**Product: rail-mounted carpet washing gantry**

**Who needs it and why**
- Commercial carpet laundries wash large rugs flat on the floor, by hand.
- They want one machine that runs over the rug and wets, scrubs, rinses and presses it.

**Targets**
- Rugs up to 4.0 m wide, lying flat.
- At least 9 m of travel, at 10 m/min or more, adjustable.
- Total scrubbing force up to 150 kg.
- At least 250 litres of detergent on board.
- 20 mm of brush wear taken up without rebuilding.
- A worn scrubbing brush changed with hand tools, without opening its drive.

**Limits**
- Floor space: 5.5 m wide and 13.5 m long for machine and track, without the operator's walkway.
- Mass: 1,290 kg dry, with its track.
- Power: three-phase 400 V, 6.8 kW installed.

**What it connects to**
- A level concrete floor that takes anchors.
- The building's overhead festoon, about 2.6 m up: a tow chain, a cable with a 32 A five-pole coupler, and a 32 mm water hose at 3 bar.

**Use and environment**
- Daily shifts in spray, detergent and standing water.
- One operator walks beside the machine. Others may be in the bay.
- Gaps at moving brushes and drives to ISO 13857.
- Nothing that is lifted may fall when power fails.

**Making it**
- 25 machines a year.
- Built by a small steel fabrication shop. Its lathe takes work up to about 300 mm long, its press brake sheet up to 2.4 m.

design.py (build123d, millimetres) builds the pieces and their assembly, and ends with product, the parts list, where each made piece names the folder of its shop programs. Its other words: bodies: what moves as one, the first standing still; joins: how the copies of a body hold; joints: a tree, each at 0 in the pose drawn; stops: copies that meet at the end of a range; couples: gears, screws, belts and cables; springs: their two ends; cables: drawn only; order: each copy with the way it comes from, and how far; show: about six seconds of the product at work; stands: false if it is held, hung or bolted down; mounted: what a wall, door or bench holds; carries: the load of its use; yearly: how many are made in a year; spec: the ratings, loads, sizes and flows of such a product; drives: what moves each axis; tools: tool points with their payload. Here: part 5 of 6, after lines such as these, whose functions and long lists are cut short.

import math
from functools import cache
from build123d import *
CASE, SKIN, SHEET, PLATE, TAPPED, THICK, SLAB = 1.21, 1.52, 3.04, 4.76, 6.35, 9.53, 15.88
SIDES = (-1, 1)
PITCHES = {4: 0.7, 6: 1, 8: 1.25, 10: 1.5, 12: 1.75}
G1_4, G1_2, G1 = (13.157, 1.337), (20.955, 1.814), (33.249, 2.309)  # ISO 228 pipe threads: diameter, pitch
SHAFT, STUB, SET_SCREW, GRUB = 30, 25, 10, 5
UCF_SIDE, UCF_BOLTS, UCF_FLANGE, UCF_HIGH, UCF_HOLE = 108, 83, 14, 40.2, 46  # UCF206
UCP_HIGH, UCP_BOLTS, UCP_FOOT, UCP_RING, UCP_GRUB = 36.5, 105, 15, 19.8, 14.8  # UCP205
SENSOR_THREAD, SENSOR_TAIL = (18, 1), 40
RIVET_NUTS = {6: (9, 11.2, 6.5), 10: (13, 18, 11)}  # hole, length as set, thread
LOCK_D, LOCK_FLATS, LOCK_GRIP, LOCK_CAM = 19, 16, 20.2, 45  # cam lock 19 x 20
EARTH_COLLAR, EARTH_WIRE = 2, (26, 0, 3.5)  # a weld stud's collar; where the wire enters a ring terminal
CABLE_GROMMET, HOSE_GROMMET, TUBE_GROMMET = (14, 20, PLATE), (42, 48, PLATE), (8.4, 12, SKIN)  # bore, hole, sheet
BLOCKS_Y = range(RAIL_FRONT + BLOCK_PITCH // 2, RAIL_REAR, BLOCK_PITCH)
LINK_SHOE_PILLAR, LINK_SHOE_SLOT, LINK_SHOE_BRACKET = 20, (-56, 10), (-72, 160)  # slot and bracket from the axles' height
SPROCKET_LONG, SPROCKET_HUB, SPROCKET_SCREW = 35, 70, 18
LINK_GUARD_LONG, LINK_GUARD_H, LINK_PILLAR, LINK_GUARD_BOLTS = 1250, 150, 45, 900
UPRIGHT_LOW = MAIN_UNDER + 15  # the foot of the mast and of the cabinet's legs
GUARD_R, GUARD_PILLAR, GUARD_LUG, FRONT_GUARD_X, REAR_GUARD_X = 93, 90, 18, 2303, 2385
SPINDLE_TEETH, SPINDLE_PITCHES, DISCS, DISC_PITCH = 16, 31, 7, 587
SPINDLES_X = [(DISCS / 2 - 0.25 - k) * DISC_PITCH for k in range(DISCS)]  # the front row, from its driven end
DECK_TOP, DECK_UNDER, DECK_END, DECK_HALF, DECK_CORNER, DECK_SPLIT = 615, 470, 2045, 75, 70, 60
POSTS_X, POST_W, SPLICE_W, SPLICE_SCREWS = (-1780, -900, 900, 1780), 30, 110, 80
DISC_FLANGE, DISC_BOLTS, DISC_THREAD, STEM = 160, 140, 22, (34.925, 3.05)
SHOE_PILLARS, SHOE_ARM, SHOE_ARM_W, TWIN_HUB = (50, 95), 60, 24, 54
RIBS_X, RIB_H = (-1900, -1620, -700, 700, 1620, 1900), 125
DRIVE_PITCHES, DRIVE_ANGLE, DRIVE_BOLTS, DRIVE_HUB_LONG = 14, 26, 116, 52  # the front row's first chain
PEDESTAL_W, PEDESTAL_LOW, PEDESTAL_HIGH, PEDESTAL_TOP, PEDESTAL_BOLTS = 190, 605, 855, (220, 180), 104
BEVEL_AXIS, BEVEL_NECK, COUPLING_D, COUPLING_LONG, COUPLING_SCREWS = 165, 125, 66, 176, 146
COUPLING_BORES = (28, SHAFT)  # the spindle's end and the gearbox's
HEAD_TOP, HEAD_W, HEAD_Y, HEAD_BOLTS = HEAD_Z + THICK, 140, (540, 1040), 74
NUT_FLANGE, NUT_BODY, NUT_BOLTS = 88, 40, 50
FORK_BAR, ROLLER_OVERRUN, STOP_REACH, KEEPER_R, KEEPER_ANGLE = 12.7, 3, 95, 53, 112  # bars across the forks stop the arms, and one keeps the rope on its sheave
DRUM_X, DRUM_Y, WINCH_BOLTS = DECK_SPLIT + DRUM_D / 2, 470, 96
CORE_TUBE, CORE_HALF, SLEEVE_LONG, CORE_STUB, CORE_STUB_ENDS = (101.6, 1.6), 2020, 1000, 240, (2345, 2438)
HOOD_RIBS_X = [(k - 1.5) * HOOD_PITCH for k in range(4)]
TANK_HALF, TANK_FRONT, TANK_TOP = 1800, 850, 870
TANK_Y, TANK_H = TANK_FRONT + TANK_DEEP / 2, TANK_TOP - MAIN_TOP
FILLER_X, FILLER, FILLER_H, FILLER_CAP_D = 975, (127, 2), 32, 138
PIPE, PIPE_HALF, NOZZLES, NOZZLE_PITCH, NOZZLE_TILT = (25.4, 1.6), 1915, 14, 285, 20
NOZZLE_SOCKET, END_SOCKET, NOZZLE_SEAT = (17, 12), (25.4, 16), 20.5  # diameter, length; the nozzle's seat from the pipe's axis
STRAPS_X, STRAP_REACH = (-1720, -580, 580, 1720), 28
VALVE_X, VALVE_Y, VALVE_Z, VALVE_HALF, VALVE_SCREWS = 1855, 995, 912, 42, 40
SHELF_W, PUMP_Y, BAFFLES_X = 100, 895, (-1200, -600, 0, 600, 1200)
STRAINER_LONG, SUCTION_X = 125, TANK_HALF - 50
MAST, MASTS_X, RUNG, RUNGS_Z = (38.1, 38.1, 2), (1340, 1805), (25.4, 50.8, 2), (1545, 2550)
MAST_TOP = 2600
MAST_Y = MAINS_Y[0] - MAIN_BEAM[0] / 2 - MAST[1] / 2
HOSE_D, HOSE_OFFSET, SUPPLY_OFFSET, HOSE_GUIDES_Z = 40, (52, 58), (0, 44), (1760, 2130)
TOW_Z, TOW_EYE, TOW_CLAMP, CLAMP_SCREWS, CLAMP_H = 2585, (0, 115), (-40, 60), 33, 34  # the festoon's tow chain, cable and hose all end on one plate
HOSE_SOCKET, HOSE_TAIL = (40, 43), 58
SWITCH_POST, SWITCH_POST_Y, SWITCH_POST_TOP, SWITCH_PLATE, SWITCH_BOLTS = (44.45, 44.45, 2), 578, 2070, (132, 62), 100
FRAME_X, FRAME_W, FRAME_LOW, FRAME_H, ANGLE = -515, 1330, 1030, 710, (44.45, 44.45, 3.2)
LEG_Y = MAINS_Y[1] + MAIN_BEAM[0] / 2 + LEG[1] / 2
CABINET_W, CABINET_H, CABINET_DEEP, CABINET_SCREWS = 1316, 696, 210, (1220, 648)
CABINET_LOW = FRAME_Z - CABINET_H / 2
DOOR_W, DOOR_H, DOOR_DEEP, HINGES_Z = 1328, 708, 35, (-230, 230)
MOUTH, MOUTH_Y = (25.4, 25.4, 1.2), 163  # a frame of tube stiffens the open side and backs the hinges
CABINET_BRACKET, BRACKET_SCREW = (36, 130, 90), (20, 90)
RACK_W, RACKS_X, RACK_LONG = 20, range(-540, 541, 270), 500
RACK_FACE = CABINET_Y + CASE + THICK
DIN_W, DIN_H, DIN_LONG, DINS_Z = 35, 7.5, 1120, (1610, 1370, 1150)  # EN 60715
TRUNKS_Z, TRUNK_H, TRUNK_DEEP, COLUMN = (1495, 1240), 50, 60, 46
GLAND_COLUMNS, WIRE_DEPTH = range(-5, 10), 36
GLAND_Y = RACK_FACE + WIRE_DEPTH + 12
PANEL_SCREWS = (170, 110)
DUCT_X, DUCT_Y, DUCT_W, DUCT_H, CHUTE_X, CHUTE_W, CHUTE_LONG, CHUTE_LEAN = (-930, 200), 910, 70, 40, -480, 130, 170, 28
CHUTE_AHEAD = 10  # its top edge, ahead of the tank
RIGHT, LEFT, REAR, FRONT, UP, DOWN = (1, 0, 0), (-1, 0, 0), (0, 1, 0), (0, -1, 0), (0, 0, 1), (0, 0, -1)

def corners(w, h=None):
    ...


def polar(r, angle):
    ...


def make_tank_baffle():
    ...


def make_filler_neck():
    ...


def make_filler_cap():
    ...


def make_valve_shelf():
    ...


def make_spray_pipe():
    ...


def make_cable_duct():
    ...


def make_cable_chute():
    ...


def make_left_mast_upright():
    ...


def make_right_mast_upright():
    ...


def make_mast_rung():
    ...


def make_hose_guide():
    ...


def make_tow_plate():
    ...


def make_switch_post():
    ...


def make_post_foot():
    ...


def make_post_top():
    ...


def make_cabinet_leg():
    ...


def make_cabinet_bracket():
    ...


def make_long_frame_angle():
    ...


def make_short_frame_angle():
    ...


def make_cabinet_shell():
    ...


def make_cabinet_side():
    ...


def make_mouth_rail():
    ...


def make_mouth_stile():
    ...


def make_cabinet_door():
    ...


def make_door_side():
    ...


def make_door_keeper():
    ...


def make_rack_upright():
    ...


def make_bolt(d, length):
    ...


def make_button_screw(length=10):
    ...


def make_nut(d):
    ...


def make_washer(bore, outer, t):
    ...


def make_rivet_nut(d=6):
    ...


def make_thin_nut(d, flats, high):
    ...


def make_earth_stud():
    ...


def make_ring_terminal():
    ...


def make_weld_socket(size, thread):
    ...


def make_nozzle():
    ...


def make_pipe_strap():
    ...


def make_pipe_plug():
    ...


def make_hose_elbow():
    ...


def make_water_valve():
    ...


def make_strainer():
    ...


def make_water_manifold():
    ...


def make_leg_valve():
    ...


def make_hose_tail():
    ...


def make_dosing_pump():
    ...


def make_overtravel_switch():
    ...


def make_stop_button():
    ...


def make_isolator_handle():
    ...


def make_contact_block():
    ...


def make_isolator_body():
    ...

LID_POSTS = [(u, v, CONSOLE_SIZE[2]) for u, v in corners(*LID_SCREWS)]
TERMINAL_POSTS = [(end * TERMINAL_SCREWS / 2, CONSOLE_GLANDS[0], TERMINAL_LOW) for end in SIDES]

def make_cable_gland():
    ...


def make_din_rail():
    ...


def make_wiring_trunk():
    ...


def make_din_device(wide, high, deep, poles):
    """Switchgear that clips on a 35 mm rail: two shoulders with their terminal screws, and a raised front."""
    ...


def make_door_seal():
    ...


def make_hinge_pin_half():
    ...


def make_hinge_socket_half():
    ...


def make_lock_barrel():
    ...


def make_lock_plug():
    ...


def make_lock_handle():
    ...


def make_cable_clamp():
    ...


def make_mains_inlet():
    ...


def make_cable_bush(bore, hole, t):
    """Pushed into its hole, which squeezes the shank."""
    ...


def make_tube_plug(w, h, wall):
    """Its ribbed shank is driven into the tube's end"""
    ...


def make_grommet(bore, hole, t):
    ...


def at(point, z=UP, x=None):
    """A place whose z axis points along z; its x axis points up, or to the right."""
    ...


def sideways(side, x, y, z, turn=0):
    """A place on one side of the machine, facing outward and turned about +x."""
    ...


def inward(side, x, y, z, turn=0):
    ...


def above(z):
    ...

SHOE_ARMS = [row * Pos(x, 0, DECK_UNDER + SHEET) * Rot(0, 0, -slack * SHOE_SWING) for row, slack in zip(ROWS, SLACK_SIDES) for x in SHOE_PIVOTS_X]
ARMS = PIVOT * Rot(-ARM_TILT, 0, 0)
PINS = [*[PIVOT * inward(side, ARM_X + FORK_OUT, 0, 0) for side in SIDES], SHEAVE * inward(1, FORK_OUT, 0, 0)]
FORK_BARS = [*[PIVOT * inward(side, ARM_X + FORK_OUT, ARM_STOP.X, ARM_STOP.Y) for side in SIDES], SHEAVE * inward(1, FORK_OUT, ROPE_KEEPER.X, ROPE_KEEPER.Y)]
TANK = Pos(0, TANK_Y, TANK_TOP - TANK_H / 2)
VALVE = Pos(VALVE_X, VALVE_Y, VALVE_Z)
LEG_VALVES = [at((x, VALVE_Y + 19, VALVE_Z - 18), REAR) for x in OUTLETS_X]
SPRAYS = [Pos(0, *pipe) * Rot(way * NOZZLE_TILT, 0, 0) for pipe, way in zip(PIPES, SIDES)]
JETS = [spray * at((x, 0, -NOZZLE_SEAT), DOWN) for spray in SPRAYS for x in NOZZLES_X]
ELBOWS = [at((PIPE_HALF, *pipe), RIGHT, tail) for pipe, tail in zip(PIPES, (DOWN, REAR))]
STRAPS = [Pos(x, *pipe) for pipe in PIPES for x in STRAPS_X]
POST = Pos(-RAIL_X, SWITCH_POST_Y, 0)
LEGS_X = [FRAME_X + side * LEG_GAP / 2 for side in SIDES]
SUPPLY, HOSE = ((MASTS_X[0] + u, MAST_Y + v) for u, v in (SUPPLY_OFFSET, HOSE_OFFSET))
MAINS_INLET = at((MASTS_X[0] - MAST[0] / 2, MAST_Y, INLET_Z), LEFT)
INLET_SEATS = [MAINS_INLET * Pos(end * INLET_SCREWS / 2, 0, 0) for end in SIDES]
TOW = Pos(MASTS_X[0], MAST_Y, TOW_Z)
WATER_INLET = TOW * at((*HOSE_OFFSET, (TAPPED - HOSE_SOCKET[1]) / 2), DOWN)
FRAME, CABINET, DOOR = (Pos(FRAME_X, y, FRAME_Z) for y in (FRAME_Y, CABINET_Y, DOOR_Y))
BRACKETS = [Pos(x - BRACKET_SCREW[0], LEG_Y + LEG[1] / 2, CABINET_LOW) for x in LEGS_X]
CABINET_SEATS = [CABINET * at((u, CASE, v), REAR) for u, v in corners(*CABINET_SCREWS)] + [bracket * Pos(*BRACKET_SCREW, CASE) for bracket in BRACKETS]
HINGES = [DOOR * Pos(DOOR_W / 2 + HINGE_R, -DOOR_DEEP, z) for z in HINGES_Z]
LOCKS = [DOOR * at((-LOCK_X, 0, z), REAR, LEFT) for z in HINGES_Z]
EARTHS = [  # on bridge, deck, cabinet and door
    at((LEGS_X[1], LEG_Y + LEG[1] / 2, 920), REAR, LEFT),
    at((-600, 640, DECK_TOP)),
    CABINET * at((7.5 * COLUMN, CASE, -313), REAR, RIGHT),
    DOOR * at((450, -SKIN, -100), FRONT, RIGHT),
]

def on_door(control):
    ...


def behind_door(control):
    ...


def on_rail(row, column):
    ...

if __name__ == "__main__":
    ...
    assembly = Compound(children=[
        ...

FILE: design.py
        *[TANK * Pos(x, 0, 0) * make_tank_baffle() for x in BAFFLES_X],  # Tank baffle
        Pos(FILLER_X, TANK_Y, TANK_TOP) * make_filler_neck(),  # Filler neck-1
        Pos(FILLER_X, TANK_Y, TANK_TOP + FILLER_H) * make_filler_cap(),  # Filler cap-1
        Pos(SUCTION_X, PUMP_Y, TANK_TOP - SKIN) * make_grommet(*TUBE_GROMMET),  # Tube grommet-1
        Pos(VALVE_X, TANK_Y, TANK_TOP) * make_valve_shelf(),  # Valve shelf-1
        VALVE * make_water_valve(),  # Water valve-1
        VALVE * at((-VALVE_HALF, 0, 0), LEFT) * make_strainer(),  # Strainer-1
        VALVE * Pos(VALVE_HALF, 0, 0) * make_water_manifold(),  # Water manifold-1
        *[place * make_leg_valve() for place in LEG_VALVES],  # Leg valve
        Pos(VALVE_X, PUMP_Y, TANK_TOP) * make_dosing_pump(),  # Dosing pump-1
        *[at((VALVE_X + side * VALVE_SCREWS / 2, y, TANK_TOP - SHEET), DOWN) * make_button_screw(16) for y in (VALVE_Y, PUMP_Y) for side in SIDES],  # Shelf screw
        *[spray * make_spray_pipe() for spray in SPRAYS],  # Spray pipe
        *[spray * sideways(side, PIPE_HALF, 0, 0) * make_weld_socket(END_SOCKET, G1_2) for spray in SPRAYS for side in SIDES],  # Pipe coupling
        *[jet * make_weld_socket(NOZZLE_SOCKET, G1_4) for jet in JETS],  # Nozzle coupling
        *[jet * make_nozzle() for jet in JETS],  # Nozzle
        *[spray * at((-PIPE_HALF, 0, 0), LEFT) * make_pipe_plug() for spray in SPRAYS],  # Pipe plug
        *[elbow * make_hose_elbow() for elbow in ELBOWS],  # Hose elbow
        *[strap * make_pipe_strap() for strap in STRAPS],  # Pipe strap
        *[strap * at((0, STRAP_REACH, PIPE[0] / 2), DOWN) * make_rivet_nut() for strap in STRAPS],  # Strap rivet nut
        *[strap * at((0, STRAP_REACH, PIPE[0] / 2 - 2), DOWN) * make_button_screw(16) for strap in STRAPS],  # Strap screw
        Pos(CHUTE_X, DUCT_Y, TANK_TOP) * make_cable_duct(),  # Cable duct-1
        Pos(CHUTE_X, TANK_FRONT - CHUTE_AHEAD, TANK_TOP + DUCT_H) * Rot(-CHUTE_LEAN, 0, 0) * make_cable_chute(),  # Cable chute-1

        Pos(MASTS_X[0], MAST_Y, UPRIGHT_LOW) * make_left_mast_upright(),  # Left mast upright-1
        Pos(MASTS_X[1], MAST_Y, UPRIGHT_LOW) * make_right_mast_upright(),  # Right mast upright-1
        *[Pos(MASTS_X[0], MAST_Y, z) * make_mast_rung() for z in RUNGS_Z],  # Mast rung
        *[Pos(MASTS_X[0], MAST_Y, z) * make_hose_guide() for z in HOSE_GUIDES_Z],  # Hose guide
        *[Pos(*SUPPLY, z) * make_cable_bush(*CABLE_GROMMET) for z in HOSE_GUIDES_Z],  # Cable grommet
        *[Pos(*HOSE, z) * make_cable_bush(*HOSE_GROMMET) for z in HOSE_GUIDES_Z],  # Hose grommet
        *[Pos(x, MAST_Y, MAST_TOP) * make_tube_plug(*MAST) for x in MASTS_X],  # Mast end cap
        MAINS_INLET * make_mains_inlet(),  # Mains inlet-1
        *[seat * make_rivet_nut() for seat in INLET_SEATS],  # Inlet rivet nut
        *[seat * above(6) * make_button_screw(20) for seat in INLET_SEATS],  # Inlet screw
        TOW * make_tow_plate(),  # Tow plate-1
        WATER_INLET * make_weld_socket(HOSE_SOCKET, G1),  # Hose socket-1
        WATER_INLET * make_hose_tail(),  # Hose tail-1
        TOW * Pos(*TOW_CLAMP, TAPPED) * make_cable_clamp(),  # Cable clamp-1
        *[TOW * Pos(*TOW_CLAMP, TAPPED) * Pos(side * CLAMP_SCREWS / 2, 0, CLAMP_H) * make_bolt(6, 40) for side in SIDES],  # Clamp bolt
        POST * above(HEAD_TOP) * make_post_foot(),  # Post foot-1
        POST * above(HEAD_TOP + THICK) * make_switch_post(),  # Switch post-1
        POST * above(SWITCH_POST_TOP) * make_post_top(),  # Post top-1
        *[POST * Pos(side * SWITCH_BOLTS / 2, 0, HEAD_TOP + THICK) * make_bolt(10, 20) for side in SIDES],  # Post bolt
        POST * above(SWITCH_POST_TOP + TAPPED) * make_overtravel_switch(),  # Overtravel switch-1
        *[POST * Pos(side * SWITCH_BOLTS / 2, 0, SWITCH_POST_TOP + TAPPED + 5) * make_button_screw(12) for side in SIDES],  # Overtravel screw

        *[Pos(x, LEG_Y, UPRIGHT_LOW) * make_cabinet_leg() for x in LEGS_X],  # Cabinet leg
        *[bracket * make_cabinet_bracket() for bracket in BRACKETS],  # Cabinet bracket
        *[FRAME * Rot(0, turn, 0) * above(-FRAME_H / 2) * make_long_frame_angle() for turn in (0, 180)],  # Long frame angle
        *[FRAME * Rot(0, turn, 0) * above(-FRAME_W / 2) * make_short_frame_angle() for turn in (90, 270)],  # Short frame angle
        CABINET * make_cabinet_shell(),  # Cabinet shell-1
        *[CABINET * inward(side, CABINET_W / 2, CABINET_DEEP / 2, 0) * make_cabinet_side() for side in SIDES],  # Cabinet side
        *[CABINET * Pos(0, MOUTH_Y, end * ((CABINET_H - MOUTH[1]) / 2 - CASE)) * make_mouth_rail() for end in SIDES],  # Mouth rail
        *[CABINET * Pos(side * ((CABINET_W - MOUTH[0]) / 2 - CASE), MOUTH_Y, 0) * make_mouth_stile() for side in SIDES],  # Mouth stile
        *[FRAME * at((u, 0, v), FRONT) * make_button_screw(16) for u, v in corners(*CABINET_SCREWS)],  # Cabinet screw
        *[bracket * at((*BRACKET_SCREW, -SHEET), DOWN) * make_button_screw(16) for bracket in BRACKETS],  # Cabinet screw
        *[seat * make_washer(6.7, 11, 1) for seat in CABINET_SEATS],  # Sealing washer
        *[seat * above(1) * make_nut(6) for seat in CABINET_SEATS],  # Cabinet nut
        *[earth * make_earth_stud() for earth in EARTHS],  # Earth stud
        *[earth * above(EARTH_COLLAR) * make_ring_terminal() for earth in EARTHS],  # Earth terminal
        *[earth * above(EARTH_COLLAR + 1) * make_nut(6) for earth in EARTHS],  # Earth nut
        *[CABINET * at((x, CASE, 0), REAR) * make_rack_upright() for x in RACKS_X],  # Rack upright

        *[Pos(FRAME_X, RACK_FACE, z) * make_din_rail() for z in DINS_Z],  # DIN rail
        *[Pos(FRAME_X, RACK_FACE, z) * make_wiring_trunk() for z in TRUNKS_Z],  # Wiring trunk
        *[at((FRAME_X + x, RACK_FACE + t, z), REAR) * make_button_screw() for t, rows in ((1, DINS_Z), (2, TRUNKS_Z)) for z in rows for x in RACKS_X],  # Rack screw
        *[at((FRAME_X + k * COLUMN, GLAND_Y, CABINET_LOW), DOWN) * make_cable_gland() for k in GLAND_COLUMNS],  # Cable gland
        *[Pos(FRAME_X + k * COLUMN, GLAND_Y, CABINET_LOW + CASE) * make_thin_nut(20, 26, 6) for k in GLAND_COLUMNS],  # Gland nut
        on_rail(0, 8) * make_din_device(72, 90, 70, 4),  # Earth leakage breaker-1
        on_rail(0, 6) * make_din_device(22.5, 90, 78, 3),  # Phase relay-1
        *[on_rail(0, k) * make_din_device(45, 90, 78, 3) for k in (-6, *range(-1, 5))],  # Motor breaker
        on_rail(0, -8) * make_din_device(36, 90, 70, 2),  # Control breaker-1
        *[on_rail(1, k) * make_din_device(45, 78, 86, 4) for k in (0, 2, 3, 7, 8, -3)],  # Contactor
        *[on_rail(1, k) * make_din_device(45, 78, 100, 6) for k in (-1, 1, 4)],  # Reversing contactor
        *[on_rail(1, k) * make_din_device(45, 78, 70, 3) for k in (-2, 5)],  # Overload relay
        on_rail(1, -6) * make_din_device(72, 142, 130, 6),  # Inverter-1
        on_rail(1, -8) * make_din_device(40, 125, 114, 3),  # Power supply-1
        on_rail(2, -9) * make_din_device(150, 90, 75, 20),  # PLC-1
        on_rail(2, -6) * make_din_device(22.5, 90, 114, 3),  # Safety relay-1
        *[on_rail(2, k) * make_din_device(40, 60, 52, 5) for k in GLAND_COLUMNS],  # Terminal block
        CABINET * Pos(0, CABINET_DEEP, 0) * make_door_seal(),  # Door seal-1
        DOOR * make_cabinet_door(),  # Cabinet door-1
        *[DOOR * inward(side, DOOR_W / 2, -DOOR_DEEP / 2, 0) * make_door_side() for side in SIDES],  # Door side
        *[hinge * make_hinge_pin_half() for hinge in HINGES],  # Hinge pin half
        *[hinge * make_hinge_socket_half() for hinge in HINGES],  # Hinge socket half
        *[DOOR * Pos(CASE - CABINET_W / 2, -LOCK_GRIP, z) * make_door_keeper() for z in HINGES_Z],  # Door keeper
        *[lock * make_lock_barrel() for lock in LOCKS],  # Lock barrel
        *[lock * make_lock_plug() for lock in LOCKS],  # Lock plug
        *[lock * make_lock_handle() for lock in LOCKS],  # Lock handle
        *[lock * at((0, 0, -SKIN), DOWN) * make_thin_nut(LOCK_D, 22, 3) for lock in LOCKS],  # Lock nut
        on_door("isolator") * make_isolator_handle(),  # Isolator handle-1
        behind_door("isolator") * make_isolator_body(),  # Isolator-1
        on_door("stop") * make_stop_button(),  # Stop button-1
        behind_door("stop") * make_contact_block(),  # Stop contacts-1
    ])


# The list of pieces

BLUE, ORANGE, BROWN, PALE, DARK, RED_OXIDE = (f"{colour} paint" for colour in ("#2178cc", "#f5a21e", "#6e4b34", "#c3c7c2", "#2e3032", "#96584a"))
STEEL, SHEET_STEEL, C45, STAINLESS, ALUMINIUM = "mild steel S235", "steel DC01", "steel C45", "stainless steel 304", "aluminium 6061-T6"
MADE = [
    (STEEL, BROWN, "Rail block, Rail base, Rail head, Stop post, Switch trip"),
    (STEEL, BLUE, "Left end beam, Right end beam, Beam cap, Buffer horn, Horn plate, Wheel cheek, Beam pad, Gearbox pad, Travel switch bracket, Thrust cup"),
    (STEEL, BLUE, "Guard stub, Guard spine, Link guard hanger, Link shoe bracket, Spring seat, Carrier rib, Buffer block, Head rib, Control plate, Hood tab, Pan end, Drum shroud"),
    (STEEL, BLUE, "Front main beam, Rear main beam, Beam flange, Left conduit, Right conduit, Lift head, Lift switch bracket, Rope drum"),
    (STEEL, BLUE, "Left carrier, Right carrier, Outrigger, Guide tower, Brush hanger, Motor post, Motor plate, Lower guard stay, Pedestal front, Pedestal side, Pedestal top"),
    (STEEL, BLUE, "Roller bar, Bar end plate, Roller hanger, Roller arm, Rope lug"),
    (STEEL, PALE, "Long deck beam, Short deck beam, Cover post, Splice post, Deck gusset, Deck rib, Bearing pad, Cap ring, Pivot fork, Sheave cheek, Winch shelf, Rack upright, Door keeper"),
    (STEEL, PALE, "Fork bar, Hose hanger, Mouth rail, Mouth stile"),
    (STEEL, ORANGE, "Roller tube, Roller disc, Roller stub, Upper guard stay, Switch post, Post foot, Post top"),
    (STEEL, DARK, "Cross shaft, Cabinet leg, Cabinet bracket, Long frame angle, Short frame angle, Brush core, Core disc, Core neck, Core stub"),
    (STEEL, RED_OXIDE, "Left mast upright, Right mast upright, Mast rung, Hose guide, Tow plate"),
    (STEEL, "zinc steel", "Thrust sleeve, Shoe arm"),
    (SHEET_STEEL, ORANGE, "Wheel cover, Chain guard back, Chain guard face, Chain guard rim, Belt guard back, Belt guard face, Belt guard rim, Long chain cover, Short chain cover, Bar end cover"),
    (SHEET_STEEL, BLUE, "Link guard, Link guard back, Drive chain pan, Coupling cover"),
    (SHEET_STEEL, PALE, "Cabinet shell, Cabinet side, Cabinet door, Door side, Chain tunnel plate"),
    (STAINLESS, BLUE, "Short tank shell, Long tank shell, Filler shell, Tank end, Filler neck, Valve shelf"),
    (STAINLESS, PALE, "Cable duct, Cable chute"),
    (C45, "zinc steel", "Wheel, Floating wheel, Front axle, Rear axle"),
    (STAINLESS, "stainless steel", "Spindle, Drive spindle, Spindle foot, Spindle stem, Spindle flange, Guide post, Pivot pin, Spray pipe, Tank baffle"),
    (ALUMINIUM, "aluminium", "Bearing cap, Open bearing cap, Brush pulley, Motor pulley"),
    ("aluminium 5052-H32", "aluminium", "Left brush hood, Middle brush hood, Right brush hood, Hood rib, Hood end, Hood flap, Trip wire arm"),
    ("spring steel", DARK, "Deck spring"),
    ("acetal (POM)", "black plastic", "Rope sheave, Guide bush, Floating bush, Chain shoe"),
    ("HDPE", "#3fb5c9 plastic", "Filler cap"),
]
STANDARD = {  # all metric threads but those of the earth studs and the console are set with thread lock
    "ISO4017 M6x40": "Clamp bolt",
    "ISO4017 M8x16": "Guard bolt, Link guard bolt, Hood bolt",
    "ISO4017 M8x20": "Lift gearbox bolt, Winch bolt, Lead nut bolt, Shoe bolt, Link shoe bolt",
    "ISO4017 M8x25": "Brush bolt",
    "ISO4017 M8x45": "Stem bolt",
    "ISO4017 M8x50": "Cross bolt",
    "ISO4017 M10x20": "Front row bolt, Post bolt, Shoe arm bolt",
    "ISO4017 M10x25": "Axle bearing bolt, Rear row bolt",
    "ISO4017 M10x30": "Spindle bearing bolt, Roller bearing bolt",
    "ISO4017 M10x40": "Core bearing bolt",
    "ISO4017 M12x25": "Beam bolt",
    "ISO4017 M12x30": "Guide post bolt",
    "ISO4762 M4x12": "Lid screw",
    "ISO4762 M4x25": "Strip screw",
    "ISO4762 M8x40": "Cap screw",
    "ISO7380 M6x10": "Chain cover screw, Rack screw, Control screw, Coupling cover screw",
    "ISO7380 M6x12": "Pin screw, Overtravel screw",
    "ISO7380 M6x16": "Wheel cover screw, Box screw, Bar cover screw, Shelf screw, Strap screw, Cabinet screw, Panel screw, Trip screw, Tank screw, Pan screw, Hood screw, Flap screw, Trip switch screw",
    "ISO7380 M6x20": "Inlet screw",
    "ISO4026 M6x10": "Link set screw, Travel set screw, Spindle set screw, Drive set screw, Coupling set screw, Drum set screw, Pulley set screw",
    "ISO4026 M6x6": "Bush set screw, Vent screw",
    "ISO4026 M6x5": "Axle grub screw, Spindle grub screw, Roller grub screw, Core grub screw",
    "TAPPING 4.8x16": "Sleeve screw",
    "ROD M8x100": "Motor stud",
    "ROD M12x80": "Gearbox stud",
    "ISO4032 M6": "Cabinet nut, Earth nut, Trip switch nut",
    "ISO4032 M8": "Cross nut, Motor nut, Stem nut",
    "ISO4032 M10": "Buffer nut, Core bearing nut",
    "ISO4032 M12": "Gearbox nut",
    "ISO4035 M12": "Eye nut",
    "ISO7089 M8": "Lead nut washer, Shoe washer, Link shoe washer",
    "ISO7089 M10": "Roller bearing washer, Front row washer, Core bearing washer",
    "ISO7089 M12": "Beam washer",
}


def threads(size, length, along, *points, male=False):
    d, pitch = (size, PITCHES[size]) if size in PITCHES else size
    return [{"male": male, "d": d, "pitch": pitch, "from": list(p), "to": list(Vector(p) + Vector(along) * length)} for p in points]


def unit(sold_as, *parts):
    """A bought unit; each of its parts is (names, material, finish, grams, threads...)."""
    return {
        name: {"bought": sold_as, "material": material, "finish": finish, "grams": grams, **({"threads": sum(tapped, [])} if tapped else {})}
        for names, material, finish, grams, *tapped in parts
        for name in names.split(", ")
    }


def gear_motor(name, sold_as, grams, colours, *tapped):
    case, motor = (f"{colour} paint" for colour in colours)
    return unit(sold_as, (f"{name} gearbox", "cast iron", case, grams[0], *tapped), (f"{name} motor", "aluminium", motor, grams[1]), (f"{name} output", C45, "bright steel", grams[2]))


def bought_sprocket(name, sold_as, grams, hub, z):
    return unit(f"{sold_as}, bore 30, keyway 8", (name, C45, "blackened steel", grams, threads(6, (hub - SHAFT) / 2, FRONT, (0, -SHAFT / 2, z))))


def rivet_nuts(d, names, grams):
    _, long, thread = RIVET_NUTS[d]
    return unit(f"blind rivet nut M{d}, flush head, with a grip to suit the wall", (names, STAINLESS, "stainless steel", grams, threads(d, thread, UP, (0, 0, -long))))


def standoff(name, length, grams):
    return unit(f"hexagon standoff M8 x {length}, male and female", (name, *ZINC, grams, threads(8, 14, DOWN, (0, 0, 0), male=True), threads(8, 20, DOWN, (0, 0, length))))


def square(gap, z=0):
    return [(u, v, z) for u, v in corners(gap)]


def switchgear(*devices):
    return {name: {"bought": sold_as, "material": "PA6", "finish": f"{colour} plastic", "grams": grams} for name, sold_as, colour, grams in devices}


BEARING_STEEL, ZINC, BRASS, BLACK = ("bearing steel 100Cr6", "ground steel"), ("steel", "zinc steel"), ("brass", "brass"), ("PA6", "black plastic")
RED, BARREL, RING_NUT = ("PC", "#c0281e plastic"), threads((22, 1), 14, DOWN, (0, 0, 0), male=True), threads((22, 1), 15, UP, (0, 0, 0))
LIFT_DRIVE = "worm gear motor with encoder, three-phase induction, 400 V 370 W, gearbox 15:1, 93 rpm"
BOUGHT = {
    **gear_motor("Travel", "helical gear motor with spring-applied brake 2.5 N m and hand release, three-phase induction, 400 V 370 W, gearbox 40:1, 35 rpm", (13000, 8300, 1200), ("#5d6462", "#9aa39f")),
    **gear_motor("Front row", "upright helical gear motor, three-phase induction, 400 V 2200 W, gearbox 10:1, 143 rpm", (19000, 21000, 1700), ("#666c68", "#c9cbcd"), threads(10, 16, UP, *square(DRIVE_BOLTS))),
    **gear_motor("Rear row", "bevel gear motor, three-phase induction, 400 V 2200 W, gearbox 10:1, 143 rpm", (20000, 21000, 1500), ("#6c7b8b", "#85857c"), threads(10, 18, UP, *square(PEDESTAL_BOLTS))),
    **gear_motor("Lift", LIFT_DRIVE, (3200, 6300, 500), ("#4c5254", "#6f7674"), threads(8, 14, UP, *square(HEAD_BOLTS))),
    **unit(LIFT_DRIVE, ("Lift encoder", "aluminium", "black paint", 150)),
    **gear_motor("Winch", "self-locking worm gear motor, three-phase induction, 400 V 180 W, gearbox 300:1, 4.7 rpm", (5000, 4200, 550), ("#4c5254", "#6f7674"), threads(8, 18, DOWN, *square(WINCH_BOLTS))),
    **unit("foot motor IEC 90S, three-phase induction, 400 V 750 W, 925 rpm", ("Rinsing motor", "aluminium", "#b5ad98 paint", 12500), ("Rinsing motor shaft", C45, "bright steel", 880)),
    **unit("lead screw Tr30x6 with flange nut", ("Lead screw", STAINLESS, "stainless steel", 2300), ("Lead nut", "phosphor bronze", "bronze", 800, threads(8, 14, DOWN, *square(NUT_BOLTS)))),
    **unit("jaw coupling 28 with spacer, steel hubs, bores 28 and 30, 160 N m", ("Jaw coupling", C45, "blackened steel", 2600, *[threads(6, (COUPLING_D - d) / 2, FRONT, (0, -d / 2, end * COUPLING_SCREWS / 2)) for end, d in zip(SIDES, COUPLING_BORES)])),
    **bought_sprocket("Axle sprocket", "sprocket 12B-1, 24 teeth", 1900, SPROCKET_HUB, SPROCKET_SCREW),
    **bought_sprocket("Motor sprocket", "sprocket 12B-1, 15 teeth", 1000, SPROCKET_HUB, SPROCKET_SCREW),
    **bought_sprocket("Link sprocket", "sprocket 12B-1, 16 teeth", 1100, SPROCKET_HUB, SPROCKET_SCREW),
    **bought_sprocket("Drive sprocket", "sprocket 12B-1, 16 teeth, long hub", 1600, SPROCKET_HUB, SPROCKET_SCREW),
    **bought_sprocket("Spindle sprocket", "sprocket for two chains 12B-1, 16 teeth", 1550, TWIN_HUB, 0),
    **unit("roller chain 12B-1, 84 pitches", ("Travel chain", "steel", "blackened steel", 1900)),
    **unit("roller chain 12B-1, 132 pitches", ("Link chain", "steel", "blackened steel", 3000)),
    **unit("roller chain 12B-1, 78 pitches", ("Spindle chain", "steel", "blackened steel", 1770)),
    **unit("roller chain 12B-1, 44 pitches", ("Drive chain", "steel", "blackened steel", 1000)),
    **unit("V-belt SPZ 2000", ("V-belt", "rubber CR", "black rubber", 140)),
    **unit("flanged bearing unit UCF206, shaft 30", ("Axle bearing, Spindle bearing, Core bearing", "cast iron", "#4f5a5c paint", 880), ("Axle bearing ring, Spindle bearing ring, Core bearing ring", *BEARING_STEEL, 150, threads(6, GRUB, FRONT, (0, -SHAFT / 2, UCF_HIGH - GRUB)))),
    **unit("pillow block bearing UCP205, shaft 25", ("Roller bearing", "cast iron", "zinc steel", 680), ("Roller bearing ring", *BEARING_STEEL, 105, threads(6, GRUB, LEFT, (-STUB / 2, 0, UCP_GRUB)))),
    **unit("ball bearing 6206-2RS, 30 x 62 x 16", ("Top bearing outer ring", *BEARING_STEEL, 135), ("Top bearing inner ring", *BEARING_STEEL, 65)),
    **unit("stainless axial ball bearing 20 x 35 x 10", ("Thrust bearing", "stainless steel 440C", "ground steel", 24), ("Thrust bearing ring", "stainless steel 440C", "ground steel", 15)),
    **unit("shim rings DIN 988 25 x 35", ("Thrust shim", STAINLESS, "stainless steel", 7)),
    **unit("flanged plain bush 20 x 23 x 16.5, flange 30, plastic", ("Pivot bush", *BLACK, 3)),
    **unit("splash ring for a shaft of 30", ("Splash ring", "rubber NBR", "black rubber", 10)),
    **unit("carpet brush 14 inch", ("Brush block", "PP", "#b9bfc2 plastic", 1300, threads(8, DISC_THREAD, DOWN, *[(*polar(DISC_BOLTS / 2, a), 0) for a in range(0, 360, 90)])), ("Brush bristles", "PA6", "#a3adb3 plastic", 600)),
    **unit("roller brush sleeve 350 x 1000, bore 103", ("Brush sleeve", "PP", "black plastic", 3800)),
    **unit("parallel key DIN6885 A 8 x 7 x 40", ("Wheel key, Spindle key", C45, "bright steel", 17)),
    **unit("parallel key DIN6885 A 8 x 7 x 25", ("Link key, Travel key, Pulley key", C45, "bright steel", 10)),
    **unit("parallel key DIN6885 A 8 x 7 x 45", ("Coupling key", C45, "bright steel", 19)),
    **unit("shaft circlip DIN 471 30 x 1.5, groove 28.6 x 1.6", ("Wheel circlip", "spring steel", "blackened steel", 3.3)),
    **unit("shaft circlip DIN 471 20 x 1.2, groove 19 x 1.3", ("Pin circlip", "spring steel", "blackened steel", 1.3)),
    **standoff("Guard pillar", GUARD_PILLAR, 100),
    **standoff("Link guard pillar", LINK_PILLAR, 50),
    **standoff("Short shoe pillar", SHOE_PILLARS[0], 55),
    **standoff("Long shoe pillar", SHOE_PILLARS[1], 105),
    **unit("hexagon standoff M8 x 20, tapped through", ("Link shoe pillar", *ZINC, 16, threads(8, LINK_SHOE_PILLAR, UP, (0, 0, 0)))),
    **unit("rubber buffer 50 x 20, stud M10", ("Deck buffer", "rubber NR", "black rubber", 80, threads(10, 28, DOWN, (0, 0, 0), male=True))),
    **unit("rubber buffer 50 x 50, stud M10", ("Track buffer", "rubber NR", "black rubber", 150, threads(10, 28, DOWN, (0, 0, 0), male=True))),
    **rivet_nuts(6, "Trip rivet nut, Cover rivet nut, Box rivet nut, Bar rivet nut, Tank rivet nut, Strap rivet nut, Pan rivet nut, Hood rivet nut, Flap rivet nut, Inlet rivet nut", 3),
    **rivet_nuts(10, "Buffer rivet nut", 8),
    **unit("bonded seal M6, 6.7 x 11 x 1, nitrile", ("Sealing washer", *ZINC, 0.4)),
    **unit("weld stud M6 x 12 with contact collar", ("Earth stud", *ZINC, 4, threads(6, 10, UP, (0, 0, EARTH_COLLAR), male=True))),
    **unit("crimp ring terminal M6, 6 mm2", ("Earth terminal", "copper", "tin", 2)),
    **unit("welding half coupling G1/4", ("Nozzle coupling", STAINLESS, "stainless steel", 9, threads(G1_4, NOZZLE_SOCKET[1], DOWN, (0, 0, 0)))),
    **unit("welding half coupling G1/2", ("Pipe coupling, Drain coupling", STAINLESS, "stainless steel", 21, threads(G1_2, END_SOCKET[1], DOWN, (0, 0, 0)))),
    **unit("welding socket G1", ("Hose socket", STEEL, RED_OXIDE, 150, threads(G1, HOSE_SOCKET[1], DOWN, (0, 0, 0)))),
    **unit("hose tail G1 to 32, with its clip", ("Hose tail", *BRASS, 260, threads(G1, 15, DOWN, (0, 0, 0), male=True))),
    **unit("block clamp for a cable of 18", ("Cable clamp", "PP", "black plastic", 35)),
    **unit("eye bolt DIN 580 M12", ("Eye bolt", *ZINC, 180, threads(12, 20, DOWN, (0, 0, 0), male=True))),
    **unit("flat fan nozzle G1/4, 110 degrees", ("Nozzle", *BRASS, 20, threads(G1_4, 10, DOWN, (0, 0, 0), male=True))),
    **unit("pipe clip 25, one hole", ("Pipe strap", STAINLESS, "stainless steel", 25)),
    **unit("screw plug G1/2", ("Pipe plug, Drain plug", *BRASS, 45, threads(G1_2, 12, DOWN, (0, 0, 0), male=True))),
    **unit("hose elbow G1/2 to 19, with its clip", ("Hose elbow", *BRASS, 150, threads(G1_2, 12, DOWN, (0, 0, 0), male=True))),
    **unit("Y strainer G1 with hose tail 32 and clip", ("Strainer", *BRASS, 650, threads(G1, 15, DOWN, (0, 0, 0), male=True))),
    **unit(
        "valve manifold G1 to two hose tails 19 with clips; in each leg a solenoid valve 24 V 8 W and a check valve",
        ("Water manifold", *BRASS, 1500, threads(G1, 15, LEFT, (0, 0, 0), male=True)),
        ("Leg valve", "brass", "black plastic", 250),
    ),
    **unit("solenoid valve G1, 24 V 10 W", ("Water valve", *BRASS, 1100, *[threads(G1, 18, (-side, 0, 0), (side * VALVE_HALF, 0, 0)) + threads(6, 15, UP, (side * VALVE_SCREWS / 2, 0, TANK_TOP - VALVE_Z)) for side in SIDES])),
    **unit("diaphragm dosing pump 24 V 20 W, 1 l/min at 5 bar, with an anti-siphon outlet that opens at 0.5 bar", ("Dosing pump", "PP", "black plastic", 550, threads(6, 15, UP, *[(side * VALVE_SCREWS / 2, 0, 0) for side in SIDES]))),
    **unit("inductive sensor M18 x 65, range 8, 24 V PNP", ("Travel sensor, Lift sensor", "brass", "nickel", 60, threads(SENSOR_THREAD, 25, DOWN, (0, 0, 0), male=True))),
    **unit("inductive sensor M18 x 45, range 5, 24 V PNP", ("Roller sensor", "brass", "nickel", 45, threads(SENSOR_THREAD, 6.5, DOWN, (0, 0, 0), male=True))),
    **unit("lock nut M18 x 1", ("Sensor nut", "brass", "nickel", 8, threads(SENSOR_THREAD, 4, UP, (0, 0, 0)))),
    **unit("limit switch with roller lever, 24 V 3 A, IP66", ("Overtravel switch", "zinc", "#8f8c68 paint", 300)),
    **unit("rope pull emergency stop switch, two NC contacts, 24 V 3 A, IP67", ("Trip wire switch", "PA6", "#e8c21a plastic", 250)),
    **unit("emergency stop station, two NC contacts, 24 V 3 A, IP66", ("Stop station", "PC", "#e8c21a plastic", 150), ("Stop mushroom", *RED, 30)),
    **unit("distribution box, twelve M12 ports with plugs, 24 V 8 A, IP67", ("Distribution box", *BLACK, 450)),
    **unit(
        "control enclosure 320 x 160 x 68, drilled, with brass inserts and a sealed lid, IP66",
        ("Console box", "PC", "grey plastic", 420, threads(4, 14, DOWN, *LID_POSTS), threads(4, 8, DOWN, *TERMINAL_POSTS)),
        ("Console lid", "PC", "grey plastic", 180),
    ),
    **unit("terminal strip, eleven ways, 24 V 6 A", ("Console terminals", "PA6", "grey plastic", 70)),
    **unit("gland M20 x 1.5 for cables of 6 to 13, IP68", ("Cable gland, Console gland", *BLACK, 12, threads((20, 1.5), 9, DOWN, (0, 0, 0), male=True))),
    **unit("mains inlet IEC 60309, 5 poles, 400 V 32 A, IP67", ("Mains inlet", *RED, 250)),
    **unit("push-in cable grommet, bore 14, hole 20", ("Cable grommet", "rubber EPDM", "black rubber", 2)),
    **unit("push-in hose grommet, bore 42, hole 48", ("Hose grommet", "rubber EPDM", "black rubber", 5)),
    **unit("push-in cable grommet, bore 14, hole 20, for sheet of 3", ("Lead grommet", "rubber EPDM", "black rubber", 2)),
    **unit("push-in hose grommet, bore 27, hole 33", ("Wash hose grommet", "rubber EPDM", "black rubber", 3)),
    **unit("push-in plug with grip, hole 25", ("Guard plug", "rubber EPDM", "black rubber", 8)),
    **unit("ribbed end cap for box tube 38.1 x 38.1", ("Mast end cap", "HDPE", "black plastic", 10)),
    **unit("ribbed end cap for box tube 76.2 x 38.1", ("Outrigger end cap", "HDPE", "black plastic", 18)),
    **unit("ribbed end cap for box tube 76.2 x 76.2", ("Post end cap", "HDPE", "black plastic", 31)),
    **unit("edge grommet for box tube 50.8", ("Conduit grommet", "rubber EPDM", "black rubber", 7)),
    **unit("edge grommet for a window of 84 x 58", ("Rib grommet", "rubber EPDM", "black rubber", 7)),
    **unit("tube grommet, bore 8.4, hole 12", ("Tube grommet", "rubber EPDM", "black rubber", 0.7)),
    **unit("lock nut M20 x 1.5", ("Gland nut, Console gland nut", *BLACK, 2, threads((20, 1.5), 6, UP, (0, 0, 0)))),
    **unit("mounting rail EN 60715 35 x 7.5", ("DIN rail", *ZINC, 380)),
    **unit("slotted wiring trunk 50 x 60", ("Wiring trunk", "PVC", "grey plastic", 400)),
    **unit("sponge edge seal of EPDM with a hollow bulb, a closed ring", ("Door seal", "foam", "black rubber", 200)),
    **unit("lift-off hinge 80 x 12 with welding block", ("Hinge pin half", STEEL, PALE, 130), ("Hinge socket half", STEEL, PALE, 42)),
    **unit(
        "cam lock 19 x 20, cam 45, with locking T-handle and gasket, IP65",
        ("Lock barrel", "zinc", "chrome", 21, threads((LOCK_D, 1), 20, DOWN, (0, 0, 0), male=True)),
        ("Lock plug", "zinc", "zinc steel", 70),
        ("Lock handle", "zinc", "black paint", 110),
        ("Lock nut", *ZINC, 3, threads((LOCK_D, 1), 3, UP, (0, 0, 0))),
    ),
    **unit("touch panel 7 inch, 24 V 8 W, IP65", ("Touch panel", "PC", "black plastic", 600, threads(6, 16, UP, *[(u, v, 0) for u, v in corners(*PANEL_SCREWS)]))),
    **switchgear(
        ("Earth leakage breaker", "circuit breaker with earth leakage trip, 4 poles, 400 V 20 A, 30 mA type B", "white", 420),
        ("Phase relay", "phase sequence relay 400 V", "grey", 120),
        ("Motor breaker", "motor circuit breaker 400 V, set to its motor, 0.6 to 6.3 A", "grey", 280),
        ("Control breaker", "circuit breaker, 2 poles, 230 V 4 A", "white", 220),
        ("Contactor", "contactor 400 V 18 A, coil 24 V 4 W", "dark grey", 360),
        ("Reversing contactor", "reversing starter 400 V 2.4 A, coils 24 V 2 W", "dark grey", 400),
        ("Overload relay", "thermal overload relay 400 V 1.1 A", "grey", 160),
        ("Inverter", "frequency inverter 400 V 1500 W, 4 A", "dark grey", 1200),
        ("Power supply", "rail power supply 230 V to 24 V 120 W", "grey", 600),
        ("PLC", "PLC 24 V 6 W, 24 inputs, 16 outputs", "grey", 480),
        ("Safety relay", "safety relay 24 V 2 W, two channels", "#e8c21a", 200),
        ("Terminal block", "rail terminals 4 mm2 with earth terminal, 400 V 32 A", "grey", 70),
    ),
    **unit("isolator switch 22 mm, 4 poles, 400 V 25 A", ("Isolator handle", *RED, 60, BARREL), ("Isolator", *BLACK, 180, RING_NUT)),
    **unit("emergency stop switch 22 mm, two NC contacts, 24 V 3 A", ("Stop button", *RED, 40, BARREL), ("Stop contacts", *BLACK, 45, RING_NUT)),
    **unit("push switch 22 mm, one NO contact, 24 V 3 A", ("Push button", "PA6", "green plastic", 15, BARREL), ("Button contacts", *BLACK, 35, RING_NUT)),
}
PIECES = {
    **{name: {"folder": name.lower().replace(" ", "_"), "material": material, "finish": finish} for material, finish, names in MADE for name in names.split(", ")},
    **{name: {"bought": standard, "finish": "stainless steel"} for standard, names in STANDARD.items() for name in names.split(", ")},
    **BOUGHT,
}


# Order of assembly, with the joins made at each step

JOINS = []


def copies(name, count=1, batch=0):
    """The names of one batch of copies."""
    return [f"{name}-{batch * count + k + 1}" for k in range(count)]


def each(names, count=1, batch=0):
    return [copy for name in names.split(", ") for copy in copies(name, count, batch)]


def join(kind, firsts, seconds):
    """Shares the longer list of copies out evenly over the shorter."""
    count = max(len(firsts), len(seconds))
    JOINS.extend([firsts[k * len(firsts) // count], seconds[k * len(seconds) // count], kind] for k in range(count))


def put(names, *moves, **joins):
    """A step: moves are (way, length) from the copies' place outward; each keyword joins them to other copies."""
    for kind, others in joins.items():
        join(kind, names, others)
    if len(moves) == 1:
        return {"put": names, "from": list(moves[0][0]), "travel": moves[0][1]}
    return {"put": names, **({"path": [list(Vector(way) * length) for way, length in moves]} if moves else {})}


def group(name, steps, *moves):
    return [{"group": name, "steps": steps}, put([f"@{name}"], *moves)]


def threaded(names):
    return {"put": names, "in_place": "threaded"}


def members(steps):
    return [name for step in steps for name in (members(step["steps"]) if "group" in step else step["put"]) if name[0] != "@"]


def heading(place, way):
    return tuple((Rot(*place.orientation) * Pos(way)).position)


HANDS, OUT, OPEN = ("Left", "Right"), (LEFT, RIGHT), (FRONT, REAR)
SPINDLE_NAMES, CAP_NAMES = copies("Spindle", 2 * DISCS - 1), copies("Bearing cap", 2 * DISCS - 1)
SPINDLE_NAMES.insert(DISCS, "Drive spindle-1")
CAP_NAMES.insert(DISCS, "Open bearing cap-1")
DECK_BEAMS = [each("Long deck beam, Short deck beam", 1, row) for row in (0, 1)]
CARRIERS = each("Left carrier, Right carrier")
WHEELS = each("Floating wheel, Wheel", 2)


def beams_at(xs, row=0):
    return [DECK_BEAMS[row][x > DECK_SPLIT] for x in xs]


def earth_steps(k, on):
    way = (heading(EARTHS[k], UP), 250)
    return [put(copies("Earth stud", 1, k), way, weld=[on]), put(copies("Earth terminal", 1, k), way), put(copies("Earth nut", 1, k), way)]


def shoe_steps(k, way):
    return [put(copies(name, 1, k), (way, 60)) for name in ("Chain shoe", "Shoe washer", "Shoe bolt")]


def track_steps():
    steps = [put(copies("Rail block", 2 * len(BLOCKS_Y)))]
    for k in (0, 1):
        bases = copies("Rail base", 2, k)
        steps += [
            put(bases, (UP, 200), weld=copies("Rail block", len(BLOCKS_Y), k)),
            put(copies("Rail head", 2, k), (UP, 200), weld=bases),
            put(copies("Stop post", 2, k), (OPEN[k], 200), weld=bases),
            put(copies("Track buffer", 2, k), (OPEN[1 - k], 60)),
            put(copies("Buffer nut", 2, k), (OPEN[k], 30), (UP, 80)),
            put(copies("Post end cap", 2, k), (UP, 30), press=copies("Stop post", 2, k)),
        ]
    join("weld", copies("Stop post", 4), copies("Rail head", 4))
    join("weld", copies("Rail base", 2), copies("Rail base", 2, 1))
    steps += [put(copies("Trip rivet nut", 4), (RIGHT, 30), crimp=copies("Rail base", 4)[1::2])]
    return [*steps, put(copies("Switch trip", 2), (RIGHT, 60)), put(copies("Trip screw", 4), (RIGHT, 60))]


def truck_steps(k):
    beam, outward, inside = copies(f"{HANDS[k]} end beam"), OUT[k], OUT[1 - k]
    steps = [
        put(beam),
        *[put(copies("Beam cap", 1, 2 * k + end), (OPEN[end], 60), weld=beam) for end in (0, 1)],
        put(copies("Buffer horn", 1, k), (REAR, 60), weld=copies("Beam cap", 1, 2 * k + 1)),
        put(copies("Horn plate", 1, k), (REAR, 60), weld=copies("Buffer horn", 1, k)),
        put(copies("Wheel cheek", 4, k) + copies("Travel switch bracket", 2 * k), (DOWN, 60), weld=beam),
        put(copies("Beam pad", 2, k), (inside, 60), weld=beam),
        put(each("Gearbox pad, Thrust cup, Spring seat", 1, k), (UP, 60), weld=beam),
        put(each("Guard stub, Link shoe bracket", 1, k) + copies("Link guard hanger", 2, k), (outward, 60), weld=beam),
        put(copies("Guard spine", 1, k), (outward, 60), weld=copies("Guard stub", 1, k)),
        *[put(copies("Cover rivet nut", 4, 2 * k + face), (OUT[face], 100), crimp=beam) for face in (0, 1)],
        put(each("Box rivet nut, Hood rivet nut", 2, k), (outward, 100), crimp=beam),
        put(copies("Buffer rivet nut", 1, k), (UP, 60), crimp=beam),
        put(WHEELS[2 * k : 2 * k + 2], (DOWN, 200)),
    ]
    axles = each("Front axle, Rear axle", 1, k)
    for end, axle in enumerate(axles):
        steps += group(f"{axle} with its key", [put([axle]), put(copies("Wheel key", 1, 2 * k + end), (UP, 20))], (outward, 400))
    steps += [put(copies("Wheel circlip", 2, k), (inside, 250), snap=axles), put(copies("Wheel circlip", 2, 2 + k), (outward, 250), snap=axles)]
    for face in (0, 1):
        steps += [put(each("Axle bearing, Axle bearing ring", 2, 2 * k + face), (OUT[face], 250)), put(copies("Axle bearing bolt", 8, 2 * k + face), (OUT[face], 60))]
    return [
        *steps,
        put(copies("Axle grub screw", 4, k), (DOWN, 60)),
        *[put(copies("Travel sensor", 2), (UP, 40)), put(copies("Sensor nut", 2, 2), (DOWN, 40))] * k,
        put(copies("Link key", 2, k), (UP, 20)),
        put(copies("Link guard back", 1, k), (outward, 150)),
        put(copies("Link guard pillar", 2, k), (outward, 40)),
        put(copies("Link sprocket", 2, k), (outward, 200)),
        put(copies("Link set screw", 2, k), (OPEN[1 - k], 40)),
        put(copies("Link shoe pillar", 1, k), (outward, 100)),
        *[put(copies(name, 1, k), (inside, 40)) for name in ("Link shoe washer", "Link shoe bolt")],
        *shoe_steps(len(SHOE_ARMS) + k, outward),
        threaded(copies("Link chain", 1, k)),
        put(copies("Link guard", 1, k), (outward, 100)),
        put(copies("Link guard bolt", 2, k), (outward, 40)),
        *[put(copies("Wheel cover", 1, 2 * k + end), (OPEN[end], 150)) for end in (0, 1)],
        *[put(copies("Wheel cover screw", 4, 2 * k + face), (OUT[face], 40)) for face in (0, 1)],
        put(copies("Distribution box", 1, k), (outward, 100)),
        put(copies("Box screw", 2, k), (outward, 100)),
        put(copies("Guide post", 2, k), (UP, 250)),
        put(copies("Guide post bolt", 2, k), (DOWN, 60)),
        put(each("Deck buffer, Thrust shim", 1, k), (UP, 60)),
        put(each("Thrust bearing, Thrust bearing ring", 1, k), (UP, 60)),
        put(copies("Deck spring", 1, k), (UP, 400)),
    ]


def main_beam_steps(k):
    beam, uprights, longs = each("Front main beam, Rear main beam")[k : k + 1], each("Left mast upright, Right mast upright"), copies("Long frame angle", 2)
    steps = [put(beam), *[put(copies("Beam flange", 1, 2 * end + k), (OUT[end], 60), weld=beam) for end in (0, 1)]]
    tank_nuts = put(copies("Tank rivet nut", 2, k), (UP, 30), crimp=beam)
    if k == 0:
        return [
            *steps,
            put(uprights, (FRONT, 60), weld=beam),
            *[put([rung], (FRONT, 60), weld=uprights) for rung in copies("Mast rung", 2)],
            put([*copies("Hose guide", 2), "Tow plate-1"], (REAR, 60), weld=uprights[:1]),
            put(["Hose socket-1"], (UP, 60), weld=["Tow plate-1"]),
            put(copies("Inlet rivet nut", 2), (LEFT, 30), crimp=uprights[:1]),
            put(copies("Strap rivet nut", 4, 1), (DOWN, 30), crimp=beam),
            tank_nuts,
        ]
    return [
        *steps,
        put(each("Left conduit, Right conduit") + copies("Cabinet leg", 2), (REAR, 60), weld=beam),
        put(copies("Hood tab", len(HOOD_RIBS_X)), (REAR, 60), weld=beam),
        put(copies("Cabinet bracket", 2), (REAR, 60), weld=copies("Cabinet leg", 2)),
        put(longs[:1], (UP, 60), weld=copies("Cabinet leg", 2)),
        put(copies("Short frame angle", 2), (UP, 100), weld=longs[:1]),
        put(longs[1:], (UP, 100), weld=copies("Short frame angle", 2)),
        *earth_steps(0, "Cabinet leg-2"),
        *[put(copies("Conduit grommet", 4)[end::2], (OUT[end], 20), (REAR, 100), press=each("Left conduit, Right conduit")) for end in (0, 1)],
        tank_nuts,
    ]


def bridge_steps():
    steps = [*group("left truck", truck_steps(0)), *group("front girder", main_beam_steps(0), (RIGHT, 100)), *group("rear girder", main_beam_steps(1), (RIGHT, 100))]
    steps += [put(["Cross shaft-1"], (RIGHT, 100)), *group("right truck", truck_steps(1), (RIGHT, 200))]
    steps += [put(copies(name, 8, k), (OUT[1 - k], 60)) for k in (0, 1) for name in ("Beam washer", "Beam bolt")]
    return [*steps, put(copies("Cross bolt", 2), (UP, 70)), put(copies("Cross nut", 2), (DOWN, 30))]


def deck_frame_steps():
    ribs = copies("Deck rib", len(RIBS_X))
    steps = [
        put(DECK_BEAMS[0][:1]),
        put(DECK_BEAMS[0][1:], (RIGHT, 100), weld=DECK_BEAMS[0][:1]),
        put([*ribs, "Winch shelf-1"], (REAR, 100), weld=beams_at([*RIBS_X, DRUM_X])),
        put(DECK_BEAMS[1][:1], (REAR, 100), weld=[*ribs[3:], "Winch shelf-1"]),
        put(DECK_BEAMS[1][1:], (REAR, 200), weld=[*ribs[:3], DECK_BEAMS[1][0]]),
    ]
    for row in (0, 1):
        steps += [put(copies(name, DISCS, row), (OPEN[row], 200), weld=beams_at(SPINDLES_X, row)) for name in ("Bearing pad", "Cap ring")]
        steps += [put(copies("Cover post", 4, row), (OPEN[row], 60), weld=beams_at(POSTS_X, row)), put(copies("Splice post", 1, row), (OPEN[row], 60), weld=DECK_BEAMS[row])]
        steps += [put(copies("Deck gusset", 2, row), (OPEN[row], 200), weld=DECK_BEAMS[row])]
    join("weld", copies("Guide tower", 4), [rib for k in (0, 1) for rib in copies("Carrier rib", 5, k)[:4]])
    join("weld", CARRIERS, DECK_BEAMS[0])
    join("weld", CARRIERS, DECK_BEAMS[1][::-1])
    return [
        *steps,
        put(copies("Outrigger", 2), (UP, 100), weld=ribs[:2] + ribs[4:]),
        *[put([plate], (way, 150), weld=[DECK_BEAMS[0][1], ribs[-1]]) for plate, way in zip(copies("Chain tunnel plate", 2), (DOWN, UP))],
        put(copies("Hose hanger", 4), (DOWN, 60), weld=DECK_BEAMS[0] + DECK_BEAMS[1][::-1]),
        put(CARRIERS, (UP, 100), weld=copies("Outrigger", 2)),
        put(copies("Buffer block", 2), (DOWN, 60), weld=CARRIERS),
        put(copies("Guide tower", 4), (UP, 100), weld=CARRIERS),
        put(copies("Carrier rib", 10), (UP, 200), weld=CARRIERS),
        *[put(copies("Brush hanger", 1, k), (OUT[k], 60), weld=[CARRIERS[k]]) for k in (0, 1)],
        put(["Motor post-1"], (UP, 100), weld=CARRIERS[1:]),
        put(["Motor plate-1"], (UP, 60), weld=["Motor post-1"]),
        put(each("Lower guard stay, Upper guard stay"), (RIGHT, 150), weld=["Brush hanger-2", "Motor post-1"]),
        put(copies("Pivot fork", 4), (DOWN, 60), weld=DECK_BEAMS[0]),
        put(copies("Sheave cheek", 2), (FRONT, 60), weld=["Splice post-1"]),
        *[put(copies("Fork bar", 1, k), (heading(FORK_BARS[k], DOWN), 50), weld=pair) for k, pair in enumerate((copies("Pivot fork", 2), copies("Pivot fork", 2, 1), copies("Sheave cheek", 2)))],
        put(["Drum shroud-1"], (UP, 60), weld=["Winch shelf-1"]),
        put(copies("Pedestal side", 2), (UP, 100), weld=DECK_BEAMS[1][1:]),
        put(["Pedestal front-1"], (UP, 300), weld=[DECK_BEAMS[1][1], *copies("Pedestal side", 2)]),
        put(["Pedestal top-1"], (UP, 60), weld=["Pedestal front-1", *copies("Pedestal side", 2)]),
        *earth_steps(1, DECK_BEAMS[1][1]),
        put(copies("Strap rivet nut", 4), (DOWN, 30), crimp=beams_at(STRAPS_X)),
        put(copies("Rib grommet", 4), (RIGHT, 20), (UP, 150), press=ribs[1:-1]),
        *[put(copies("Outrigger end cap", 4)[k::2], (OUT[k], 30), press=copies("Outrigger", 2)) for k in (0, 1)],
        put(copies("Pan rivet nut", 2), (RIGHT, 30), crimp=CARRIERS[1:]),
        *[put(copies("Lead grommet", 2, row), (OPEN[1 - row], 30), press=copies("Hose hanger", 2, row)) for row in (0, 1)],
        *[put(copies("Wash hose grommet", 1, row), (OPEN[1 - row], 30), press=copies("Hose hanger", 2, row)[1:]) for row in (0, 1)],
        *[put(copies(name, 2, end), (way, 150), press=copies("Guide tower", 2, k)) for k, name in enumerate(("Guide bush", "Floating bush")) for end, way in enumerate((DOWN, UP))],
        put(copies("Bush set screw", 8), (FRONT, 60)),
    ]


def spindle_steps():
    count = 2 * DISCS
    steps = [put(each("Spindle bearing, Spindle bearing ring", count), (DOWN, 60)), put(copies("Spindle bearing bolt", 4 * count), (DOWN, 60))]
    steps += [put(copies("Spindle sprocket", DISCS, row), (OUT[1 - row], 30), (OPEN[row], 200)) for row in (0, 1)]
    for k, name in enumerate(SPINDLE_NAMES):
        foot = [put(["Spindle foot-1"], (DOWN, 30), weld=[name])] if k == DISCS else []
        steps += group(f"{name} with its key", [put([name]), *foot, put(copies("Spindle key", 1, k), (OUT[1 - k // DISCS], 15))], (UP, 550))
    caps, stems, shoes = [], [], []
    for k, stem in enumerate(copies("Spindle stem", count)):
        stems += group(f"{stem} with its flange", [put([stem]), put(copies("Spindle flange", 1, k), (DOWN, 40), weld=[stem])], (DOWN, 100))
    for k, arm in enumerate(copies("Shoe arm", len(SHOE_ARMS))):
        row, pillar = k // (DISCS - 1), copies(("Short shoe pillar", "Long shoe pillar")[k % 2], 1, k // 2)
        shoes += group(f"{arm} with its shoe", [put([arm]), put(pillar, (UP, 30)), *shoe_steps(k, UP)], (OUT[1 - row], 120), (OPEN[row], 200))
    for k, name in enumerate(CAP_NAMES):
        join("press", [name, SPINDLE_NAMES[k]], each("Top bearing outer ring, Top bearing inner ring", 1, k))
        filled = [put([name]), put(each("Top bearing outer ring, Top bearing inner ring", 1, k), (DOWN, 40))]
        caps += group(f"{name} with its bearing", filled, (UP, 180), (OPEN[k // DISCS], 200))
    return [
        *steps,
        *[put(each("Spindle set screw, Spindle grub screw", DISCS, row), (OPEN[row], 100)) for row in (0, 1)],
        put(copies("Thrust sleeve", count), (UP, 400)),
        *caps,
        put(copies("Cap screw", 3 * count), (UP, 70)),
        put(copies("Splash ring", count), (DOWN, 100), press=SPINDLE_NAMES),
        *stems,
        *[put(copies(name, DISCS, row), (OPEN[(row + end) % 2], 60)) for end, name in enumerate(("Stem bolt", "Stem nut")) for row in (0, 1)],
        *shoes,
        put(copies("Shoe arm bolt", len(SHOE_ARMS)), (DOWN, 60)),
        threaded(copies("Spindle chain", count - 2)),
        put(["Coupling key-1"], (LEFT, 15), (REAR, 150)),
        put(["Jaw coupling-1"], (UP, 250)),
        put(each("Rear row gearbox, Rear row motor, Rear row output"), (UP, 200)),
        put(copies("Rear row bolt", 4), (DOWN, 40)),
        put(copies("Coupling set screw", 2), (REAR, 100)),
        put(["Coupling cover-1"], (REAR, 150)),
        *[put(copies("Coupling cover screw", 2, k), (OUT[k], 40)) for k in (0, 1)],
        put(each("Front row gearbox, Front row motor, Front row output"), (UP, 300)),
        *[put(copies(name, 4), (DOWN, 60)) for name in ("Front row washer", "Front row bolt")],
        put(["Drive sprocket-1"], (DOWN, 100)),
        put(["Drive set screw-1"], (FRONT, 60)),
        threaded(["Drive chain-1"]),
        *group("chain pan", [put(["Drive chain pan-1"]), put(["Pan end-1"], (RIGHT, 40), weld=["Drive chain pan-1"])], (RIGHT, 300)),
        put(copies("Pan screw", 2), (RIGHT, 40)),
    ]


def spray_steps(k):
    pipe, jet = copies("Spray pipe", 1, k), (heading(SPRAYS[k], DOWN), 30)
    fitted = [put(pipe), put(copies("Nozzle coupling", NOZZLES, k), jet, weld=pipe), *[put(copies("Pipe coupling", 1, 2 * k + end), (OUT[end], 30), weld=pipe) for end in (0, 1)]]
    fitted += [put(copies("Nozzle", NOZZLES, k), jet), put(copies("Pipe plug", 1, k), (LEFT, 30)), put(copies("Hose elbow", 1, k), (RIGHT, 30))]
    return [*group(f"spray pipe {k + 1}", fitted, (DOWN, 60)), put(copies("Pipe strap", 4, k), (DOWN, 60), clamp=pipe), put(copies("Strap screw", 4, k), (DOWN, 60))]

def tube_with_stubs(tube, disc, stub, vents, neck=None):
    steps = [put(copies(tube))]
    for k in (0, 1):
        carrier = copies(neck or stub, 1, k)
        end = [put(carrier), *[put([name], (OUT[k], 600), weld=carrier) for name in copies(disc, 2, k)]]
        if neck:
            end.append(put(copies(stub, 1, k), (OUT[k], 300), weld=carrier))
        steps += group(f"{stub} {k + 1} with its discs", end, (OUT[k], 300))
    join("weld", copies(disc, 4)[1::2], copies(tube))
    return [*steps, *[put([vent], (way, 200)) for vent, way in zip(vents, OUT)]]


ROLLER_STEPS = tube_with_stubs("Roller tube", "Roller disc", "Roller stub", copies("Vent screw", 2))
CORE_STEPS = [*tube_with_stubs("Brush core", "Core disc", "Core stub", copies("Vent screw", 2, 1), "Core neck"), *[put([sleeve], (RIGHT, sum(CORE_STUB_ENDS))) for sleeve in copies("Brush sleeve", 4)], put(copies("Sleeve screw", 8), (UP, 150))]
ROLLER_FRAME_STEPS = [
    put(["Roller bar-1"]),
    *[put(copies("Bar end plate", 1, k), (OUT[k], 40), weld=["Roller bar-1"]) for k in (0, 1)],
    put(["Rope lug-1"], (heading(ARMS, UP), 40), weld=["Roller bar-1"]),
    put(copies("Roller hanger", 2), (heading(ARMS, REAR), 40), weld=["Roller bar-1"]),
    put(copies("Roller arm", 2), (heading(ARMS, REAR), 40), weld=copies("Roller hanger", 2)),
    *[put(copies("Pivot bush", 1, k), (OUT[k], 40), press=copies("Roller arm", 1, k)) for k in (0, 1)],
    put(copies("Bar rivet nut", 4), (heading(ARMS, UP), 40), crimp=["Roller bar-1"]),
    put(copies("Bar end cover", 2), (heading(ARMS, UP), 120)),
    put(copies("Bar cover screw", 4), (heading(ARMS, UP), 40)),
    *group("roller", [*ROLLER_STEPS, *[put(each("Roller bearing, Roller bearing ring", 1, k), (OUT[k], 80)) for k in (0, 1)]], (heading(ARMS, FRONT), 200)),
    put(copies("Roller bearing washer", 4), (heading(ARMS, FRONT), 80)),
    put(copies("Roller bearing bolt", 4) + copies("Roller grub screw", 2), (heading(ARMS, FRONT), 80)),
]
DECK_STEPS = [
    *deck_frame_steps(),
    *spindle_steps(),
    put(each("Lead screw, Lead nut", 2), (DOWN, 500)),
    *[put(copies(name, 8), (UP, 80)) for name in ("Lead nut washer", "Lead nut bolt")],
    put(each("Winch gearbox, Winch motor, Winch output"), (DOWN, 250)),
    put(copies("Winch bolt", 4), (UP, 60)),
    put(["Rope drum-1"], (UP, 60)),
    put(["Drum set screw-1"], (FRONT, 50)),
    *[put(each("Long chain cover, Short chain cover", 1, row), (OPEN[row], 150)) for row in (0, 1)],
    *[put(copies("Chain cover screw", 12, row), (OPEN[row], 100)) for row in (0, 1)],
    *spray_steps(0),
    *group("roller frame", ROLLER_FRAME_STEPS, (FRONT, 300)),
    put(["Rope sheave-1"], ((0, *polar(1, KEEPER_ANGLE + 90)), 100)),
    *[put(copies(name, 1, k), (heading(pin, DOWN), 50)) for k, pin in enumerate(PINS) for name in ("Pivot pin", "Pin screw")],
    *[put(copies("Pin circlip", 1, k), (heading(pin, UP), 50), snap=copies("Pivot pin", 1, k)) for k, pin in enumerate(PINS)],
    put(copies("Roller sensor", 2), (LEFT, 20)),
    put(["Roller sensor-3"], (RIGHT, 20)),
]
